**Kick-off: control transformer for air conditioners and heat pumps**

Our air conditioners need a 24 V supply for thermostat, relays and contactor, isolated from the mains. We need one control transformer for all models, 100,000 a year.

**Electrical**
- Supply 230 V or 460 V, 60 Hz. The fitter changes over by moving one receptacle.
- Output 48 VA without time limit: 24 V within 5% at 2 A, cold or hot, on either supply. Under 30 V unloaded.
- Mains to 24 V side: 2,500 V for one minute, and at least 7 mm along surfaces.
- Terminals at least 6 mm through air from earthed metal.
- A shorted output or a lasting overload must end safely on either supply. The unit may then be scrap.

**Fitting**
- Two No. 8 screws on 90.5 mm centres in an earthed panel, which may be vertical. Exposed metal is earthed through them.
- The harness has 6.3 x 0.8 mm receptacles (IEC 61210 / UL 310) and arrives from the side away from the panel. Each terminal takes 70 N of push and pull.
- Room, not counting the receptacles: 115 mm along the screw line, 75 mm off the panel, 60 mm across.
- Mass at most 1.1 kg.

**Surroundings**
- Closed control box, air up to 55 °C, damp but not splashed.
- No hum audible at 1 m with the box shut.

Processes and suppliers are open.

---

## What 48 VA in a 60 mm depth asks for

At 24 V the output is 2 A. The mains side draws about 0.24 A on 230 V and 0.12 A on 460 V. Three cases size the unit:

- continuous load in 55 °C air
- a shorted output
- 70 N on a terminal

The 60 mm depth limits the core stack, because the coil stands out on both faces.

| Choice | Taken | Weighed against it | Why that loses |
|---|---|---|---|
| Core | EI 76 sheets, 26 mm stack | EI 66 sheets | About a quarter less copper room, so the stack grows to about 40 mm and the coil to about 65 mm deep |
| | | Ring core | Every one of 2,032 turns passes through the ring, and two screws need an added bracket |
| Two supplies | One tapped primary, three tabs | Two 230 V windings, in series or parallel | Four mains ends and links to change, not one receptacle and a blank |
| Holding the core | Channel frame with feet | Bolts through the yokes | Bolts, nuts and separate feet |
| Fault protection | Fusible link and thermal fuse | Thermal fuse alone | Too slow for a short, as worked out below |

## Turns, flux and the 24 V window

The tongue has 25.4 x 50 x 0.5 = 635 mm² of net iron. With 960 turns on 230 V the peak flux density is 230 / (4.44 x 60 x 960 x 0.000635) = 1.42 T. A second 960 turns in series takes 460 V at the same flux.

The secondary has 112 turns: 230 x 112 / 960 = 26.8 V unloaded. The windings have about 41, 72 and 0.60 Ω.

- Cold on 230 V: 26.8 - 2 x (0.60 + 41 x (112/960)²) = 24.5 V.
- Hot, with 30% more resistance: 23.8 V.
- On 460 V: about 24.9 V cold and 24.3 V hot.

| Winding | Wire | Layers | Build over enamel | Room |
|---|---|---|---|---|
| Inner primary | 0.25 mm | 10 of 96 | 2.97 mm | 3.1 mm |
| Outer primary | 0.2 mm | 8 of 120 | 1.91 mm | 2.0 mm |
| Secondary | 0.8 mm | 4 of 28 | 3.42 mm | 3.6 mm |

The inner primary works hardest, at 0.24 / 0.049 = 4.9 A/mm².

## Keeping 460 V away from the thermostat

The primary ends 3 mm short of each flange, behind a low cheek on the bobbin. A 0.3 mm film barrier runs over winding and cheeks from flange to flange. The secondary ends 5 mm short, behind margin tapes. The surface path is 3 + 0.3 + 5 = 8.3 mm. Wire ends are sleeved. Mains leads run on one coil face and 24 V leads on the other.

## A core built against hum and open joints

The Es enter the bobbin from alternate ends, and an I closes each layer. Every joint is bridged by the next sheet. The bobbin is 37.3 mm long in a 38.1 mm window. With 0.2 mm of tape on each end it keeps 0.4 mm of play, so it can't hold the joints open. Two 0.4 mm fibre wedges fill the bore's play over and under the stack.

The frame slides on with 0.4 mm of play a side. A press closes its lips by 4.5° onto the stack and folds four pointed claws under the core. The claws push the core up against the frame's top and bite the sheets' edges, which helps to earth the core. Varnish fills the remaining gaps.

The feet have 4.8 mm holes on 90.5 mm centres. On a vertical panel the weight twists each foot with 10 N x 34 mm / 2 = 170 N·mm. A 70 N pull on a tab, 22 mm off the screw line, adds 70 x 22 / 2 = 770 N·mm. Across the hole, 14.3 mm of 1.5 mm steel is left: 3 x (770 + 170) / (14.3 x 1.5²) = 88 MPa of shear, where HC260LA yields at about 150 MPa. In 0.8 mm steel the pull alone would give 3 x 770 / (14.3 x 0.8²) = 252 MPa, and the feet would twist.

## Tabs that take a receptacle's push

Five tabs point away from the panel. Each has a shank bent square to its blade and pressed into a blind pocket outside the far flange. Push and pull therefore bear on the pocket's walls instead of drawing the shank out. The blades stand 6.6 mm from the frame, and neighbouring mains tabs are 6.5 mm apart. An insulated blank receptacle covers the 460 V tab, which would otherwise stand bare and live on a 230 V supply.

## Two fuses against short and overload

A shorted output draws 26.8 / 1.16 = 23 A on 230 V, and about 27 A on 460 V. On 230 V the inner primary then carries 2.7 A, or 55 A/mm², and heats at about 15 K a second. A thermal fuse outside the coil would lag far behind. A 4 A time-lag link in the output, able to break 50 A, clears the short.

A lasting overload below the link's rating warms the whole coil. A 130 °C, 3 A, 500 V thermal fuse in the common mains lead answers that. The link lies on the coil's cover tape, in the window of an aramid carrier. The thermal fuse lies on a whole aramid card, where its soldered legs keep it in place until the wrap does. An aramid pad covers each. These two fuses, the PTFE sleeves on the leads and the blank receptacle are bought.

## Pieces at 100,000 a year

| Piece | Material | Process and what it asks |
|---|---|---|
| 50 E and 50 I sheets | Electrical steel M400-50A, 0.5 mm | Stamped; flat outlines |
| Frame | Steel HC260LA, 1.5 mm, zinc plated | Stamped and folded; one bend radius, mitred lips, reliefs |
| Bobbin | PA6-GF30 V0 | Injection moulded with a slide at each end; 0.5° draft, walls near 1 mm, pockets along the main pull |
| 5 tabs | Brass C260, 0.8 mm, tinned | Blanked, then bent and coined in one stroke |
| Windings | Enamelled copper | Wound on the bobbin; rounded corners |
| Barrier, margin and cover tapes, wrap | Polyester tapes | Wound under tension; convex outline |
| Carrier, card, pads | Aramid paper | Die cut |
| Wedges | Vulcanised fibre | Die cut |
| Anchor and window tapes | Polyester | Die cut, creased as they are stuck down |

## From bare bobbin to baked unit

1. Press in the tabs.
2. Wind both primaries, barrier, margin tapes, secondary and cover tape.
3. Lay on carrier, card and fuses. Splice 9 mm from each fuse, which leaves room for a heat-sink clip. Solder the leads to the tabs and add the pads.
4. Stick on the anchor tapes, wind the wrap, then add the window tapes.
5. Insert Es and Is, then the wedges.
6. Slide on the frame, close its lips and fold its claws.
7. Mask tabs and feet, dip in varnish, bake at 110 °C to spare the thermal fuse, and test.
8. Push the blank receptacle onto the 460 V tab.

## Verdict against the brief

| Target | Verdict |
|---|---|
| 100,000 a year | Not shown yet: the processes suit volume, but cycle times and capacity must be worked out, for 5 million Es and as many Is a year |
| 230 or 460 V, one receptacle moved | Both supplies have their tab, but the single move is missed: the insulated blank on the unused tab changes places with the supply receptacle, so two are moved |
| 24 V within 5% at 2 A | Met by calculation at the nominal supply voltages, 23.8 to 24.9 V |
| Under 30 V unloaded | Met, 26.8 V |
| 48 VA without limit in 55 °C air | To be tested; estimated rise 50 K from about 9 W of loss |
| 2,500 V for a minute | To be tested |
| 7 mm along surfaces | Met, 8.3 mm between windings; leads that pass closer are sleeved |
| 6 mm to earthed metal | Met, 6.6 mm |
| Safe end to short and overload | Currents are within the fuses' ratings; to be tested. Missed for shorted turns in the primary, until the harness has its fuse |
| Screws, vertical panel, earthing | Fit met, 4.8 mm holes on 90.5 mm centres for 4.2 mm screws; static weight met, 16 MPa of shear in the feet against about 150 at yield; earth resistance to be tested |
| Receptacle fit | Blade 6.25 x 0.8 mm fits, but lies near the narrow end of the standard's range and has no detent; grip to be tested |
| 70 N on a terminal | Met by calculation in the feet, 88 MPa of shear against about 150 at yield; the feet and the pockets' hold are to be tested |
| 115 x 75 x 60 mm | Met, 101 x 66.9 x 54.5 mm without receptacles |
| 1.1 kg | Met, 1.02 kg: 0.71 iron, 0.17 copper, the rest frame, bobbin and small parts |
| Damp, hum | To be tested |

What stays open:

- The unused mains tab stays live under its blank receptacle. Every unit leaves us with the blank on its 460 V tab, and the fitter must move it when he changes the supply. The buyer must be asked whether he allows this second move; if not, the tabs need a cover that guards whichever one is free.
- The thermal fuse lies outside the secondary, so it lags a fault in the primary. Its own body, the 0.5 mm card and 0.2 mm of cover tape part it from the 24 V winding, and that spot needs attention in the voltage test. In a carrier's window it would lie on the tape alone; the card costs 0.5 mm of depth and a little more lag. For the primary fault, the harness needs a time-lag fuse before the common tab, its rating to be worked out from the inrush and tried on shorted turns.
- The feet aren't sized for drops. At 10 g the weight alone gives about 160 MPa of shear and they would bend, so the packing must protect them. The frame's 0.4 mm bends in 1.5 mm steel and the 70 N are still to be tried.
- Varnish slows damp but doesn't seal the unit, so the voltage test must also be done after damp storage.

The mains fuse isn't in the model below, and I won't release the unit without it.

design.py (build123d, millimetres) builds the pieces and their assembly, and ends with product, the parts list, where each made piece names the folder of its shop programs. Its other words: joins: how the copies of a body hold; order: each copy with the way it comes from, and how far; stands: false if it is held, hung or bolted down; mounted: what a wall, door or bench holds; set: formed after fitting; part_of: the larger machine; in_place: wound, tied or threaded where it sits; yearly: how many are made in a year; spec: the ratings, loads, sizes and flows of such a product; tools: tool points with their payload; harnesses: wires and cables with their ends, holds and runs, cut to length.

FILE: design.py
"""The coil's axis is y, the feet are at -y, and the sheets are stacked along z."""
from math import atan, copysign, degrees, radians, tan

from build123d import *


# Core: EI 76 (1 inch tongue), interleaved one by one
TONGUE, SHEET, LAYERS = 25.4, 0.5, 50
SHEET_PITCH = 0.52  # with coat and burr: a stacking factor of 0.96
LEG = TONGUE / 2  # also the yoke's and the window's width
CORE_W, CORE_H, WINDOW_L, STACK = 3 * TONGUE, 2.5 * TONGUE, 1.5 * TONGUE, LAYERS * SHEET_PITCH
CORE_HOLE, MIDDLE_HOLE_IN = 5.5, 4.5
YOKE_Y = (CORE_H - LEG) / 2
YOKE_HOLES = [(-(CORE_W - LEG) / 2, 0), (0, LEG / 2 - MIDDLE_HOLE_IN), ((CORE_W - LEG) / 2, 0)]

# Channel frame for a 3 inch core: two No. 8 screws on 3 9/16 inch centres.
# It slides on with one bend radius of play a side. A press then closes the lips onto the stack and
# folds the claws past square, so that their points bite the sheets' edges and push the core against the top.
FRAME_T, BEND_R = 1.5, 0.4
LIP, MITRE_BACK, RELIEF = 7, 2.9, 3.2
FOOT_SPAN, FOOT_W, FOOT_PITCH, FOOT_HOLE = 101, 22.5, 90.5, 4.8
CLAW_W, CLAW_L = 4.5, 13.5  # the pointed tabs under the core, cut at 45 degrees
CLAW_EDGES = {1: (CLAW_L, CLAW_L - CLAW_W), -1: (CLAW_L - CLAW_W, CLAW_L)}  # inner and outer, of the upper and the lower claw
BEND = BEND_R + FRAME_T
LIP_FLAT = LIP - BEND
LIP_LEAN, CLAW_LEAN = (degrees(atan(BEND_R / length)) for length in (LIP_FLAT, CLAW_L))
FRAME_X, FRAME_Y = CORE_W / 2 + BEND, (CORE_H + BEND_R) / 2 + FRAME_T

# Bobbin: EI 76
BOBBIN_L, FLANGE_W = WINDOW_L - 0.8, TONGUE + 2 * LEG - 2  # taped, it has 0.4 of end play, so the core's joints shut
FLANGE_H, FLANGE_R, FLANGE_T = 50.2, 11, 1.1
TONGUE_PLAY, STACK_PLAY = 0.4, 0.8
BORE_R, TUBE_WALL, TUBE_R, ROOT_R, DRAFT = 0.4, 1.1, 1.2, 0.3, 0.5
CHEEK_T, WEB_T, WEB_PITCH, WEBS = 1.4, 1, 8, 4  # a low cheek at each end of the primary, webbed to its flange
LEAD_SLOT, LEAD_SLOT_Z, NOTCH_W = 4, 17, 4
WEDGE = (24, 30)  # fibre strips that take up the bore's play over and under the stack
BORE_W, BORE_H = TONGUE + TONGUE_PLAY, STACK + STACK_PLAY
TUBE_W, TUBE_H = BORE_W + 2 * TUBE_WALL, BORE_H + 2 * TUBE_WALL
COIL_L = BOBBIN_L - 2 * FLANGE_T
FLANGE_Y = (BOBBIN_L - FLANGE_T) / 2

# Windings: 0.24 V a turn, 1.4 T; 26.8 V unloaded; at 2 A, 24.5 V cold and 23.8 V hot
VA, HZ, SECTION_VOLTS, OUT_VOLTS = 48, 60, 230, 24
SECTION_TURNS, SECONDARY_TURNS = 960, 112  # 10 layers of 96, 8 of 120, and 4 of 28
INNER_WIRE, OUTER_WIRE, SECONDARY_WIRE = 0.25, 0.2, 0.8  # 0.297, 0.239 and 0.855 over the enamel
INNER_AMPS, OUTER_AMPS, OUT_AMPS = 0.24, 0.12, VA / OUT_VOLTS
INNER_BUILD, OUTER_BUILD, BARRIER_T, SECONDARY_BUILD, COVER_T = 3.1, 2, 0.3, 3.6, 0.2
PRIMARY_MARGIN, SECONDARY_MARGIN = 3, 5  # over 8 of creepage from the mains to the 24 V side and to the core
OVER_PRIMARY = INNER_BUILD + OUTER_BUILD
OVER_BARRIER = OVER_PRIMARY + BARRIER_T
OVER_COIL = OVER_BARRIER + SECONDARY_BUILD
OVER_COVER = OVER_COIL + COVER_T
PRIMARY_L, SECONDARY_L = COIL_L - 2 * PRIMARY_MARGIN, COIL_L - 2 * SECONDARY_MARGIN
COIL_Z = TUBE_H / 2 + OVER_COVER

# Tabs: IEC 61210 quick-connect 6.3 x 0.8 (6.2 to 6.4 wide), without a detent
TAB_W, TAB_T, BLADE_L, TIP_CHAMFER, TAB_R = 6.25, 0.8, 7.9, 0.6, 0.25
BEVEL_L, BEVEL = 1.2, 10  # the standard's lead-in on both faces
EAR_W, EAR_L, EAR_Y = 7.5, 1.2, 3.6
NECK_W, TAB_BEND_R = 5, 0.8  # the wire is wrapped round the neck and soldered
SHANK_L, BARB_H, BARB_L, BARBS = 5.8, 0.3, 1.5, 2  # bent square to the blade; the barbs bite into the nylon
TIP_Y = EAR_Y + EAR_L + BLADE_L
TAB_Z = 21.5
SECONDARY_PITCH = 19
PRIMARY_PITCH = 14  # 6.5 between the tabs
SECONDARY_XS = (-SECONDARY_PITCH / 2, SECONDARY_PITCH / 2)
PRIMARY_XS = (-PRIMARY_PITCH, 0, PRIMARY_PITCH)  # common, 230 V, 460 V
BLANK, BLANK_Y = (9, 20, 5), EAR_Y + EAR_L + TAB_R  # the insulated blank receptacle on the 460 V tab

# Each shank is pressed into a blind pocket outside the far flange, whose walls take a receptacle's push and pull
POCKET_W, POCKET_T, POCKET_L, POCKET_WALL, POCKET_FLOOR = 5.1, 0.75, 6, 1.4, 1.1
POCKET_Z = TAB_Z - TAB_BEND_R

# A fusible link in the output clears a short; a thermal fuse in the primary's common lead takes the mains off a hot coil.
# The link lies on the coil in the window of a fibre carrier, and the thermal fuse on a whole card, cut like the pads.
# A pad covers each fuse, its splice and the leads.
FIBRE_T, FIBRE_R, CARD = 0.5, 1, (25, 28)
CARD_Z = COIL_Z + FIBRE_T  # the thermal fuse's seat
FUSE_D, THERMAL_FUSE_L, LINK_L, FUSE_Y, FUSE_PLAY = 2.5, 10, 7, 7, 0.5
FUSE_LEG = 9  # from a fuse to its splice: room for the heat-sink clip while it is soldered
LEAD_X = PRIMARY_PITCH / 2  # the fuses' lane, in line with a notch in the far flange
SLIT, SLIT_X, SLIT_Y = (5, 2), 16, 1 - SECONDARY_L / 2  # where the secondary's ends come through the cover tape
LANES = [LEAD_SLOT * (n - 1.5) / 4 for n in range(4)]  # the primary's wire ends, side by side in their slot

# Wrap and tapes
WRAP_T, FLARE_L = 0.3, 1.5  # the wrap steps from coil and pads to each rim in a short run
TAPE_T, ANCHOR_W = 0.2, 11.5
ANCHOR_LAP = 4  # under the wrap
RIM_W, RIM_H = FLANGE_W + 0.2, FLANGE_H + 2 * TAPE_T  # over the gate's scar and the anchor tapes
WINDOW_TAPE_H, WINDOW_TAPE_LAP, WINDOW_TAPE_PLAY = 37, 7, 0.25
WINDOW_TAPE_LANDS, WINDOW_TAPE_ENDS = 6, 2  # from the coil's middle
WRAP_W, WRAP_H = TUBE_W + 2 * (OVER_COVER + WRAP_T), COIL_Z + CARD_Z + 2 * (FUSE_D + FIBRE_T + WRAP_T)
WRAP_R = TUBE_R + OVER_COVER + WRAP_T
AXIS_Z = (WRAP_H + FIBRE_T) / 2  # the card makes the wrap deeper on the primary's face
TAPE_Y = (BOBBIN_L + TAPE_T) / 2
TAPE_X = TONGUE / 2 + LEG - WINDOW_TAPE_PLAY - TAPE_T / 2
ANCHOR_PATH = [(-TAPE_Y, BORE_H / 2 + TAPE_T), (-TAPE_Y, (FLANGE_H + TAPE_T) / 2), (ANCHOR_LAP - TAPE_Y, (FLANGE_H + TAPE_T) / 2)]
WINDOW_PATH = [(TAPE_X - WINDOW_TAPE_LAP, -TAPE_Y), (TAPE_X, -TAPE_Y),
               ((WRAP_W + TAPE_T) / 2, -WINDOW_TAPE_LANDS), ((WRAP_W + TAPE_T) / 2, -WINDOW_TAPE_ENDS)]


def make_e_lamination():
    with BuildPart() as sheet:
        with BuildSketch():
            with Locations((0, LEG / 2)):
                Rectangle(CORE_W, CORE_H - LEG)
            with GridLocations(TONGUE + LEG, 0, 2, 1):
                Rectangle(LEG, WINDOW_L, mode=Mode.SUBTRACT)
            with Locations((0, YOKE_Y)), Locations(*YOKE_HOLES):
                Circle(CORE_HOLE / 2, mode=Mode.SUBTRACT)
        extrude(amount=SHEET)
    return sheet.part


def make_i_lamination():
    with BuildPart() as sheet:
        with BuildSketch():
            Rectangle(CORE_W, LEG)
            with Locations(*YOKE_HOLES):
                Circle(CORE_HOLE / 2, mode=Mode.SUBTRACT)
        extrude(amount=SHEET)
    return sheet.part


def folded_strip(plane, path, thickness, radius, width):
    """A strip bent along its middle line, with one inside radius, half its width to each side of the plane."""
    with BuildPart() as strip:
        with BuildSketch(plane):
            with BuildLine():
                FilletPolyline(*path, radius=radius + thickness / 2)
            trace(line_width=thickness)
        extrude(amount=width / 2, both=True)
    return strip.part


def bent_flap(start, end, angle, *corners):
    """The frame's sheet, arriving along +z, bent about the y axis toward -x; the corners close its flat part."""
    with BuildPart() as flap:
        with BuildSketch():
            with Locations((BEND_R, start)):
                Rectangle(FRAME_T, end - start, align=Align.MIN)
        revolve(axis=-Axis.Y, revolution_arc=90 + angle)
        with BuildSketch(Plane.XY.rotated((0, -angle, 0)).offset(BEND_R)):
            Polygon((0, start), (0, end), *corners, align=None)
        extrude(amount=FRAME_T)
    return flap.part


def side_lip(way, closed):
    """A leg's lip with its claw, about the axis of the lip's bend."""
    lean = LIP_LEAN if closed else 0
    start, end, fold = RELIEF - FRAME_Y, FRAME_Y - MITRE_BACK, BEND - FRAME_Y
    inner, outer = (fold, fold) if closed else open_claw_ends(way)
    with BuildPart() as lip:
        add(bent_flap(start, end, lean, (-LIP_FLAT, end - LIP_FLAT), (-LIP_FLAT, start)))
        with BuildSketch(Plane.XY.rotated((0, -lean, 0)).offset(BEND_R)):
            with Locations((-LIP_FLAT, 0)):
                Polygon((0, start), (0, inner), (CLAW_W, outer), (CLAW_W, start), align=None)
        extrude(amount=FRAME_T)
        if closed:
            point = [(-length, length * tan(radians(lean)) - x) for x, length in zip((0, CLAW_W), CLAW_EDGES[way])]
            knee = Plane((-LIP_FLAT, fold, 0), x_dir=(0, 0, 1), z_dir=(0, -1, 0))
            add(Rot(0, -lean, 0) * knee.location * bent_flap(-CLAW_W, 0, CLAW_LEAN, *point))
    return lip.part


def make_frame(closed=True):
    x, y = FRAME_X - FRAME_T / 2, FRAME_Y - FRAME_T / 2
    top_end, foot_root = FRAME_X - MITRE_BACK, FRAME_X + BEND_R
    top_lip = bent_flap(-top_end, 0, LIP_LEAN if closed else 0, (-LIP_FLAT, 0), (-LIP_FLAT, LIP_FLAT - top_end))
    with BuildPart() as frame:
        # Lips and claws, the lower ones first
        for way in (-1, 1):
            add(Pos(CORE_W / 2, 0, STACK / 2) * side_lip(way, closed))
            add(Pos(0, FRAME_Y - BEND, STACK / 2) * Rot(0, 0, 90) * top_lip)
            if way < 0:
                mirror(about=Plane.XY, mode=Mode.REPLACE)
        # Web, with the root of the foot
        add(folded_strip(Plane.XY, [(0, y), (x, y), (x, RELIEF - FRAME_Y)], FRAME_T, BEND_R, STACK))
        add(folded_strip(Plane.XY, [(x, 0), (x, -y), (FOOT_SPAN / 2, -y)], FRAME_T, BEND_R, FOOT_W))
        split(bisect_by=Plane.YZ.offset(foot_root), keep=Keep.BOTTOM)
        # Foot
        with BuildSketch(Plane.XZ.offset(y)):
            with BuildLine():
                rim = ThreePointArc((foot_root, -FOOT_W / 2), (FOOT_SPAN / 2, 0), (foot_root, FOOT_W / 2))
                Line(rim @ 1, rim @ 0)
            make_face()
            with Locations((FOOT_PITCH / 2, 0)):
                Circle(FOOT_HOLE / 2, mode=Mode.SUBTRACT)
        extrude(amount=FRAME_T / 2, both=True)
        mirror(about=Plane.YZ)
    return frame.part


def open_claw_ends(way):
    """The y at which a claw's inner and outer edge end before it is folded."""
    past_bend = BEND - FRAME_Y - radians(90) * (BEND_R + FRAME_T / 2)
    return [past_bend - length for length in CLAW_EDGES[way]]


def drafted_outline(width, height, radius):
    """A rounded rectangle whose sides lean in from the parting line."""
    x, y = width / 2, height / 2
    tip = x - y * tan(radians(DRAFT))
    with BuildSketch() as outline:
        Polygon((x, 0), (tip, y), (-tip, y), (-x, 0), (-tip, -y), (tip, -y), align=None)
        fillet(outline.vertices().filter_by(lambda corner: abs(corner.Y) > radius), radius)
    return outline.sketch


def bobbin_bore():
    """Half the tunnel for the tongue, widening toward +y."""
    with BuildPart() as bore:
        for y in (0, BOBBIN_L / 2):
            flare = 2 * y * tan(radians(DRAFT))
            with BuildSketch(Plane.XZ.offset(-y)):
                RectangleRounded(BORE_W + flare, BORE_H + flare, BORE_R)
        loft()
    return bore.part


def pocket_mouths():
    """On the far flange's outer face, z pointing out of the pocket."""
    return [Pos(x, BOBBIN_L / 2) * Rot(0, turn, 0) * Pos(0, 0, POCKET_Z)
            for turn, xs in ((180, PRIMARY_XS), (0, SECONDARY_XS)) for x in xs]


def pocket_core():
    """The blade that cores a pocket, widening from its floor to beyond the flange's rim."""
    with BuildPart() as core:
        with BuildSketch(Plane((0, TAB_T / 2, -POCKET_L))):
            Rectangle(POCKET_W, POCKET_T)
        extrude(amount=FLANGE_H, taper=-DRAFT)
    return core.part


def make_bobbin():
    on_floor, under_mouth = (Align.CENTER, Align.CENTER, Align.MIN), (Align.CENTER, Align.MIN, Align.MAX)
    rim, lean = FLANGE_H / 2, FLANGE_H / 2 * tan(radians(DRAFT))
    cheek_h = TUBE_H + 2 * OVER_PRIMARY
    with BuildPart() as bobbin:
        # Flange and cheek, their faces drafted toward the rim
        with BuildSketch(Plane.XZ.offset(-BOBBIN_L / 2)):
            add(drafted_outline(FLANGE_W, FLANGE_H, FLANGE_R))
        extrude(amount=FLANGE_T)
        with BuildSketch(Plane.XZ.offset(-PRIMARY_L / 2)):
            add(drafted_outline(TUBE_W + 2 * OVER_PRIMARY, cheek_h, TUBE_R + OVER_PRIMARY))
        extrude(amount=-CHEEK_T)
        with BuildSketch(Plane.YZ):
            for a, b in ((0, PRIMARY_L / 2), (PRIMARY_L / 2 + CHEEK_T, COIL_L / 2)):
                Polygon((a, 0), (a - lean, -rim), (b + lean, -rim), (b, 0), (b + lean, rim), (a - lean, rim), align=None)
        extrude(amount=FLANGE_W, both=True, mode=Mode.SUBTRACT)
        # Tube, and the webs that brace the flange and carry the barrier's edge
        with BuildSketch(Plane.XZ):
            add(drafted_outline(TUBE_W, TUBE_H, TUBE_R))
        extrude(amount=-BOBBIN_L / 2)
        fillet(bobbin.edges(Select.NEW).filter_by_position(Axis.Y, PRIMARY_L / 2, FLANGE_Y), ROOT_R)
        with BuildSketch(Plane.XY.offset(TUBE_H / 2)):
            with Locations((0, (COIL_L - PRIMARY_MARGIN + CHEEK_T) / 2)), GridLocations(WEB_PITCH, 0, WEBS, 1):
                Rectangle(WEB_T, PRIMARY_MARGIN)
        mirror(extrude(amount=OVER_PRIMARY, taper=DRAFT), about=Plane.XY)
        add(bobbin_bore(), mode=Mode.SUBTRACT)
        mirror(about=Plane.XZ)
        # Lead slots in the near cheek and flange, and notches in the far flange
        with Locations(Rot(0, 0, 0), Rot(0, 180, 0)):
            with Locations((0, -(PRIMARY_L + CHEEK_T) / 2, TUBE_H / 2), (0, -FLANGE_Y, LEAD_SLOT_Z)):
                Box(LEAD_SLOT, 2 * FLANGE_T, LEG, align=on_floor, mode=Mode.SUBTRACT)
            with Locations((-LEAD_X, FLANGE_Y, COIL_Z), (LEAD_X, FLANGE_Y, COIL_Z)):
                Box(NOTCH_W, 2 * FLANGE_T, LEG, align=on_floor, mode=Mode.SUBTRACT)
        # Pockets for the tabs
        with Locations(*pocket_mouths()):
            Box(POCKET_W + 2 * POCKET_WALL, TAB_T + POCKET_WALL, POCKET_L + POCKET_FLOOR, align=under_mouth)
            add(pocket_core(), mode=Mode.SUBTRACT)
    return bobbin.part


def coil_layer(inner, outer, length):
    """The room between two heights over the bobbin's tube."""
    with BuildPart() as layer:
        with BuildSketch(Plane.XZ):
            RectangleRounded(TUBE_W + 2 * outer, TUBE_H + 2 * outer, TUBE_R + outer)
            RectangleRounded(TUBE_W + 2 * inner, TUBE_H + 2 * inner, TUBE_R + inner, mode=Mode.SUBTRACT)
        extrude(amount=length / 2, both=True)
    return layer.part


def make_inner_primary():
    return coil_layer(0, INNER_BUILD, PRIMARY_L)


def make_outer_primary():
    return coil_layer(INNER_BUILD, OVER_PRIMARY, PRIMARY_L)


def make_barrier():
    """Five layers of film between the windings, from flange to flange."""
    return coil_layer(OVER_PRIMARY, OVER_BARRIER, COIL_L)


def make_margin_tape():
    """Wound up to the secondary's height before it, and holds its end turns back from the flange."""
    return coil_layer(OVER_BARRIER, OVER_COIL, SECONDARY_MARGIN)


def make_secondary():
    return coil_layer(OVER_BARRIER, OVER_COIL, SECONDARY_L)


def make_cover():
    """Three layers of tape over the secondary and its margins, under the primary's leads."""
    with BuildPart() as cover:
        add(coil_layer(OVER_COIL, OVER_COVER, COIL_L))
        with Locations((-SLIT_X, SLIT_Y, COIL_Z), (SLIT_X, SLIT_Y, COIL_Z)):
            Box(*SLIT, LEG, mode=Mode.SUBTRACT)
    return cover.part


def blade_outline():
    """Corners of the blade's +x half, from the neck to the tip; y runs from the shank's back."""
    return [(NECK_W / 2, EAR_Y), (EAR_W / 2, EAR_Y), (EAR_W / 2, EAR_Y + EAR_L), (TAB_W / 2, EAR_Y + EAR_L),
            (TAB_W / 2, TIP_Y - TIP_CHAMFER), (TAB_W / 2 - TIP_CHAMFER, TIP_Y)]


def shank_outline():
    """Corners of the shank's +x half, from its tapered end up past the barbs."""
    x = NECK_W / 2
    return [(x - BARB_H, 0), *[(x + out, n * BARB_L) for n in range(1, BARBS + 1) for out in (BARB_H, 0)]]


def make_tab():
    """The origin is the middle of the shank's back, at the pocket's mouth."""
    knee = TAB_T + TAB_BEND_R
    with BuildPart() as tab:
        with BuildSketch(Plane.XY.offset(TAB_BEND_R)) as blade:
            Polygon((0, knee), (NECK_W / 2, knee), *blade_outline(), (0, TIP_Y), align=None)
            fillet(blade.vertices().filter_by(lambda corner: corner.Y > knee and 0 < corner.X < EAR_W / 2), TAB_R)
            mirror(about=Plane.YZ)
        extrude(amount=TAB_T)
        with BuildSketch(Plane.YZ):
            for face, way in ((TAB_BEND_R, 1), (knee, -1)):
                Polygon((TIP_Y - BEVEL_L, face), (TIP_Y, face), (TIP_Y, face + way * BEVEL_L * tan(radians(BEVEL))), align=None)
        extrude(amount=TAB_W, both=True, mode=Mode.SUBTRACT)
        revolve(tab.faces().sort_by(Axis.Y)[0], Axis((0, knee, 0), (1, 0, 0)), 90)
        with BuildSketch(Plane.XZ.shift_origin((0, 0, -SHANK_L))):
            Polygon((0, 0), *shank_outline(), (NECK_W / 2, SHANK_L), (0, SHANK_L), align=None)
            mirror(about=Plane.YZ)
        extrude(amount=TAB_T, dir=(0, 1, 0))
    return tab.part


def make_blank():
    """An insulated receptacle without a wire; it shares the tab's origin."""
    on_ears = (Align.CENTER, Align.MIN, Align.CENTER)
    with BuildPart() as blank:
        with Locations((0, BLANK_Y, TAB_BEND_R + TAB_T / 2)):
            Box(*BLANK, align=on_ears)
            Box(TAB_W, BLADE_L, TAB_T, align=on_ears, mode=Mode.SUBTRACT)
    return blank.part


def fibre_card(size, thickness):
    with BuildPart() as card:
        with BuildSketch():
            RectangleRounded(*size, FIBRE_R)
        extrude(amount=thickness)
    return card.part


def carrier(fuse_length):
    with BuildPart() as card:
        add(fibre_card(CARD, FIBRE_T))
        with BuildSketch():
            with Locations((LEAD_X, FUSE_Y)):
                RectangleRounded(FUSE_D + FUSE_PLAY, fuse_length + FUSE_PLAY, FUSE_PLAY)
        extrude(amount=FIBRE_T, mode=Mode.SUBTRACT)
    return card.part


def make_secondary_carrier():
    return carrier(LINK_L)


def make_pad():
    return fibre_card(CARD, FIBRE_T)


def make_core_wedge():
    return fibre_card(WEDGE, STACK_PLAY / 2)


def axial_fuse(length):
    with BuildPart() as fuse:
        Cylinder(FUSE_D / 2, length, rotation=(90, 0, 0))
    return fuse.part


def make_thermal_fuse():
    return axial_fuse(THERMAL_FUSE_L)


def make_fusible_link():
    return axial_fuse(LINK_L)


def make_wrap():
    """Tape drawn over the coil's sides and the two pads, its edges on the flanges' rims."""
    waist, rim = (WRAP_W, WRAP_H, WRAP_R, -FIBRE_T / 2), (RIM_W + 2 * WRAP_T, RIM_H + 2 * WRAP_T, FLANGE_R + WRAP_T, 0)
    half = [(COIL_L / 2 - FLARE_L, waist), (COIL_L / 2, rim), (BOBBIN_L / 2, rim)]
    with BuildPart() as wrap:
        for inset, mode in ((0, Mode.ADD), (WRAP_T, Mode.SUBTRACT)):
            for y, (width, height, radius, middle) in sorted(half + [(-y, section) for y, section in half]):
                with BuildSketch(Plane.XZ.offset(y)), Locations((0, middle)):
                    RectangleRounded(width - 2 * inset, height - 2 * inset, radius - inset)
            loft(ruled=True, mode=mode)
    return wrap.part


def make_anchor_tape():
    """Closes a lead slot in the near flange."""
    return folded_strip(Plane.YZ, ANCHOR_PATH, TAPE_T, TAPE_T, ANCHOR_W)


def make_window_tape():
    """Covers a flange's edge where it passes the core's outer leg."""
    return folded_strip(Plane.XY, WINDOW_PATH, TAPE_T, TAPE_T, WINDOW_TAPE_H)


if __name__ == "__main__":
    upper = Location((0, 0, AXIS_Z))
    lower = upper * Rot(0, 180, 0)
    layers = [upper * Pos(0, 0, (n + 0.5) * SHEET_PITCH - (STACK + SHEET) / 2) * Rot(0, 0, 180 * n) for n in range(LAYERS)]
    fuse_seat = Pos(LEAD_X, FUSE_Y, COIL_Z + FUSE_D / 2)
    e_sheet, i_sheet, tab, pad, wedge = make_e_lamination(), make_i_lamination(), make_tab(), make_pad(), make_core_wedge()
    margin_tape, anchor_tape, window_tape = make_margin_tape(), make_anchor_tape(), make_window_tape()
    assembly = Compound(children=[
        upper * Pos(0, -BEND_R / 2) * make_frame(),  # Frame-1
        *[layer * e_sheet for layer in layers],  # E lamination
        *[layer * Rot(0, 0, 180) * Pos(0, YOKE_Y) * i_sheet for layer in layers],  # I lamination
        *[face * Pos(0, 0, STACK / 2) * wedge for face in (lower, upper)],  # Core wedge
        upper * make_bobbin(),  # Bobbin-1
        *[upper * mouth * tab for mouth in pocket_mouths()],  # Terminal tab
        upper * make_inner_primary(),  # Inner primary-1
        upper * make_outer_primary(),  # Outer primary-1
        upper * make_barrier(),  # Barrier-1
        *[upper * Pos(0, way * (COIL_L - SECONDARY_MARGIN) / 2) * margin_tape for way in (-1, 1)],  # Margin tape
        upper * make_secondary(),  # Secondary-1
        upper * make_cover(),  # Cover tape-1

        upper * Pos(0, 0, COIL_Z) * make_secondary_carrier(),  # Secondary carrier-1
        lower * Pos(0, 0, FIBRE_T) * fuse_seat * make_thermal_fuse(),  # Thermal fuse-1
        upper * fuse_seat * make_fusible_link(),  # Fusible link-1
        *[face * Pos(0, 0, z) * pad for face, z in ((lower, CARD_Z + FUSE_D), (upper, COIL_Z + FUSE_D), (lower, COIL_Z))],  # Pad
        *[face * anchor_tape for face in (lower, upper)],  # Anchor tape
        upper * make_wrap(),  # Wrap-1
        *[face * Rot(0, 0, turn) * window_tape for face in (upper, lower) for turn in (0, 180)],  # Window tape
        upper * pocket_mouths()[2] * make_blank(),  # Blank receptacle-1
    ])


def spot(x, y, z):
    """A point given from the coil's axis."""
    return [x, y, AXIS_Z + z]


def lead_end(copy, at, out):
    return {"on": copy, "by": "lead", "at": at, "out": out}


def tab_end(number, notch_x):
    """The wire comes through a notch in the far flange, and is wrapped round the tab's neck and soldered."""
    x, way = (PRIMARY_XS + SECONDARY_XS)[number - 1], 1 if number > len(PRIMARY_XS) else -1
    neck = spot(x + copysign(NECK_W / 2 - TAB_T, notch_x - x), BOBBIN_L / 2 + EAR_Y - TAB_T, way * (TAB_Z + TAB_T))
    notch = spot(notch_x, BOBBIN_L / 2 + TAPE_T, way * (COIL_Z + RIM_H / 2) / 2)
    return notch, {"on": f"Terminal tab-{number}", "by": "solder", "at": neck, "out": list(Vector(notch) - Vector(neck))}


def lead(net, start, points, end, length, wire, amps):
    return {"name": f"{net} from {start['on']}", "after": "Fusible link-1", "ends": {"from": start, "to": end},
            "runs": [{"via": ["from", length, *points, "to"], "dressed": True}],
            "wires": [[net, "from.1", "to.1", wire, amps]]}


def primary_exit(section, lane, height):
    """A sleeved end of the winding wire passes the cheek, climbs the flange's slot and comes over the cover tape."""
    start = lead_end(f"{section} primary-1", spot(lane, -PRIMARY_L / 2, -TUBE_H / 2 - height), [0, -1, 0])
    top = COIL_Z + 2 * FIBRE_T
    return start, [spot(lane, -FLANGE_Y, SECONDARY_BUILD - COIL_Z), spot(lane, -FLANGE_Y, -top), spot(lane, -CARD[1] / 2, -top)]


def secondary_exit(way):
    """A sleeved end of the winding wire climbs beside the margin tape and runs onto the carrier."""
    start = lead_end("Secondary-1", spot(way * SLIT_X, SLIT_Y, COIL_Z - FIBRE_T), [-way, 0.3, 0.7])
    return start, [spot(way * LEAD_X, SLIT_Y + SLIT[1], COIL_Z + FUSE_D / 2)]


def to_tab(net, source, number, notch_x, length, wire, amps):
    (start, points), (notch, end) = source, tab_end(number, notch_x)
    return lead(net, start, [*points, notch], end, length, wire, amps)


def through_fuse(nets, source, fuse, body, number, lengths, wire, amps):
    """The winding's end is spliced to one leg of the fuse; the other leg reaches the tab."""
    way = 1 if number > len(PRIMARY_XS) else -1
    x, z = way * LEAD_X, way * ((COIL_Z if way > 0 else CARD_Z) + FUSE_D / 2)
    near, far = (lead_end(fuse, spot(x, FUSE_Y + end * body / 2, z), [0, end, 0]) for end in (-1, 1))
    splice = {"by": "splice", "at": spot(x, FUSE_Y - body / 2 - FUSE_LEG, z), "along": [0, 1, 0]}
    first = lead(nets[0], *source, splice, lengths[0], wire, amps)
    first["ends"]["fuse"] = near
    first["runs"].append({"via": ["to", FUSE_LEG, "fuse"], "dressed": True})
    first["wires"].append([nets[0], "to.1", "fuse.1", LEG_LEAD, amps])
    return first, to_tab(nets[1], (far, []), number, x, lengths[1], LEG_LEAD, amps)


INNER_LEAD, OUTER_LEAD, SECONDARY_LEAD, LEG_LEAD = (f"AWG{size} PTFE 600 V black" for size in (30, 32, 20, 23))
E_SHEETS = [f"E lamination-{n + 1}" for n in range(LAYERS)]
I_SHEETS = [f"I lamination-{n + 1}" for n in range(LAYERS)]
TABS = [f"Terminal tab-{n + 1}" for n in range(len(PRIMARY_XS + SECONDARY_XS))]
WOUND = ["Inner primary-1", "Outer primary-1", "Barrier-1", "Margin tape-1", "Margin tape-2", "Secondary-1", "Cover tape-1"]
WOUND_ON = ["Bobbin-1", "Inner primary-1", "Outer primary-1", "Barrier-1", "Barrier-1", "Barrier-1", "Secondary-1"]
ON_COIL = [("Pad-3", "Secondary carrier-1"), ("Thermal fuse-1", "Fusible link-1"), ("Pad-1", "Pad-2")]

product = {
    "name": "HVAC control transformer 48 VA",
    "yearly": 100000,
    "part_of": "air conditioner, screwed by its feet inside the closed and earthed control box",
    "stands": False, "mounted": ["Frame-1"],  # the bare plated feet earth frame and core
    "pieces": {
        "Frame": {"folder": "frame", "material": "steel HC260LA", "finish": "#d8d3b8 zinc steel", "set": True},
        "E lamination": {"folder": "e_lamination", "material": "electrical steel M400-50A", "finish": "blackened steel"},
        "I lamination": {"folder": "i_lamination", "material": "electrical steel M400-50A", "finish": "blackened steel"},
        "Core wedge": {"folder": "core_wedge", "material": "vulcanised fibre", "finish": "#1a1617 plastic"},
        "Bobbin": {"folder": "bobbin", "material": "PA6-GF30 V0", "finish": "#d2bf90 plastic"},
        "Inner primary": {"folder": "inner_primary", "material": "copper winding", "finish": "copper"},
        "Outer primary": {"folder": "outer_primary", "material": "copper winding", "finish": "copper"},
        "Barrier": {"folder": "barrier", "material": "insulation winding", "finish": "#d8b93c plastic"},
        "Margin tape": {"folder": "margin_tape", "material": "insulation winding", "finish": "#e8e2cf plastic"},
        "Secondary": {"folder": "secondary", "material": "copper winding", "finish": "copper"},
        "Cover tape": {"folder": "cover", "material": "insulation winding", "finish": "#d8b93c plastic"},

        "Secondary carrier": {"folder": "secondary_carrier", "material": "aramid paper", "finish": "#e2d8bc plastic"},
        "Terminal tab": {"folder": "tab", "material": "brass C260", "finish": "tin"},
        "Thermal fuse": {"bought": "thermal fuse 130 C 3 A 500 V, axial leads", "finish": "white plastic",
                         "material": "bakelite", "grams": 0.2},
        "Fusible link": {"bought": "time-lag fuse link 4 A 125 V, breaks 50 A, axial leads", "finish": "green plastic",
                         "material": "bakelite", "grams": 0.2},
        "Pad": {"folder": "pad", "material": "aramid paper", "finish": "#e2d8bc plastic"},
        "Anchor tape": {"folder": "anchor_tape", "material": "PET", "finish": "black fabric"},  # woven polyester tape
        "Wrap": {"folder": "wrap", "material": "insulation winding", "finish": "#1a1617 plastic"},
        "Window tape": {"folder": "window_tape", "material": "polyester film", "finish": "#b39a48 plastic"},
        "Blank receptacle": {"bought": "insulated blank receptacle 6.3 x 0.8, closed end", "finish": "white plastic",
                             "material": "PA6-GF30 V0", "grams": 1.5},
    },
    # Glue is the tapes' adhesive and one varnish dip, tabs and feet masked, baked at 110 C to spare the fuse
    "joins": [
        *[[copy, "Bobbin-1", "press"] for copy in TABS],
        *[[a, b, "glue"] for a, b in zip(WOUND, WOUND_ON)],
        *[[f"Margin tape-{n}", copy, "glue"] for n in (1, 2) for copy in ("Bobbin-1", "Secondary-1", "Cover tape-1")],
        *[[copy, "Cover tape-1", "glue"] for copy in ("Pad-3", "Secondary carrier-1")],
        *[["Thermal fuse-1", copy, "glue"] for copy in ("Pad-3", "Pad-1")],
        *[["Fusible link-1", copy, "glue"] for copy in ("Cover tape-1", "Pad-2")],
        *[["Wrap-1", copy, "glue"] for copy in ("Bobbin-1", "Cover tape-1", "Pad-1", "Pad-2")],
        *[[f"Anchor tape-{n}", "Bobbin-1", "glue"] for n in (1, 2)],
        *[[f"Window tape-{n}", copy, "glue"] for n in (1, 2, 3, 4) for copy in ("Bobbin-1", "Wrap-1")],
        *[[a, b, "glue"] for a, b in zip(E_SHEETS, E_SHEETS[1:])],
        *[[a, b, "glue"] for a, b in zip(I_SHEETS, [E_SHEETS[1], *E_SHEETS])],
        *[["Core wedge-1", copy, "glue"] for copy in ("Bobbin-1", E_SHEETS[0])],
        *[["Core wedge-2", copy, "glue"] for copy in ("Bobbin-1", E_SHEETS[-1])],
        ["Frame-1", E_SHEETS[0], "glue"], ["Frame-1", E_SHEETS[-1], "glue"],
        ["Blank receptacle-1", TABS[2], "press"],
    ],
    # Each lead is solid copper in a PTFE sleeve: a winding's own end or a fuse's leg
    "harnesses": [
        *through_fuse(("START", "COM"), primary_exit("Inner", LANES[0], INNER_WIRE), "Thermal fuse-1", THERMAL_FUSE_L,
                      1, (23.5, 12), INNER_LEAD, INNER_AMPS),
        to_tab("230V", primary_exit("Outer", LANES[1], INNER_BUILD + OUTER_WIRE), 2, 1 - LEAD_X, 50, OUTER_LEAD, OUTER_AMPS),
        to_tab("230V", primary_exit("Inner", LANES[2], INNER_BUILD - INNER_WIRE), 2, LEAD_X - 0.5, 50, INNER_LEAD, INNER_AMPS),
        to_tab("460V", primary_exit("Outer", LANES[3], INNER_BUILD + OUTER_BUILD / 2), 3, LEAD_X + 0.5, 50, OUTER_LEAD, OUTER_AMPS),
        to_tab("C", secondary_exit(-1), 4, -LEAD_X, 40, SECONDARY_LEAD, OUT_AMPS),
        *through_fuse(("FINISH", "24V"), secondary_exit(1), "Fusible link-1", LINK_L, 5, (13, 11), SECONDARY_LEAD, OUT_AMPS),
    ],
    "order": [
        {"put": ["Bobbin-1"]},
        {"put": TABS[:3], "from": [0, 0, -1], "travel": 15},
        {"put": TABS[3:], "from": [0, 0, 1], "travel": 15},
        *[{"put": [copy], "in_place": "wound"} for copy in WOUND],
        *[{"put": [copy], "from": [0, 0, way], "travel": 10} for pair in ON_COIL for copy, way in zip(pair, (-1, 1))],
        # Anchor and window tapes go on flat and take their creases as they are stuck down
        {"put": ["Anchor tape-1", "Anchor tape-2"], "from": [0, -1, 0], "travel": 15},
        {"put": ["Wrap-1"], "in_place": "wound"},
        {"put": ["Window tape-1", "Window tape-4"], "from": [1, 0, 0], "travel": 15},
        {"put": ["Window tape-2", "Window tape-3"], "from": [-1, 0, 0], "travel": 15},
        # The Es go in one at a time, from alternate ends
        {"put": E_SHEETS[0::2], "from": [0, 1, 0], "travel": 60},
        {"put": E_SHEETS[1::2], "from": [0, -1, 0], "travel": 60},
        {"put": I_SHEETS[0::2], "from": [0, -1, 0], "travel": 20},
        {"put": I_SHEETS[1::2], "from": [0, 1, 0], "travel": 20},
        {"put": ["Core wedge-1", "Core wedge-2"], "from": [0, -1, 0], "travel": 50},
        {"put": ["Frame-1"], "from": [0, 1, 0], "travel": 85},
        {"put": ["Blank receptacle-1"], "from": [0, 1, 0], "travel": 15},
    ],
    "spec": {"mates": [["E lamination-27", "EI core 76"],
                       ["Bobbin-1", "EI bobbin 76"], ["Frame-1", f"holes {FOOT_PITCH}"],
                       *[[copy, "quick-connect tab 6.3 x 0.8"] for copy in TABS]],
             "swap": {"pull": [0, 1, 0], "grip": "Frame-1", "release": "two foot screws", "live": False, "tools": True},
             "loads": [{"on": copy, "newtons": newtons, "way": way} for copy in (TABS[0], TABS[3])
                       for newtons, way in ((70, [0, 1, 0]), (70, [0, -1, 0]), (10, [0, 0, 1]))],
             "volts": 2 * SECTION_VOLTS, "amps": OUT_AMPS, "watts": VA, "hz": HZ, "bil_kv": 4,
             "ka": 0.028,  # with the output shorted, which the link breaks
             "watts_lost": 9, "cooling": "AN", "ip": 0, "grams": 1020,
             # Off the panel, the blank receptacle reaches past the frame
             "size": [FOOT_SPAN, FRAME_Y + (BEND_R + BOBBIN_L) / 2 + BLANK_Y + BLANK[1], WRAP_H]},
}
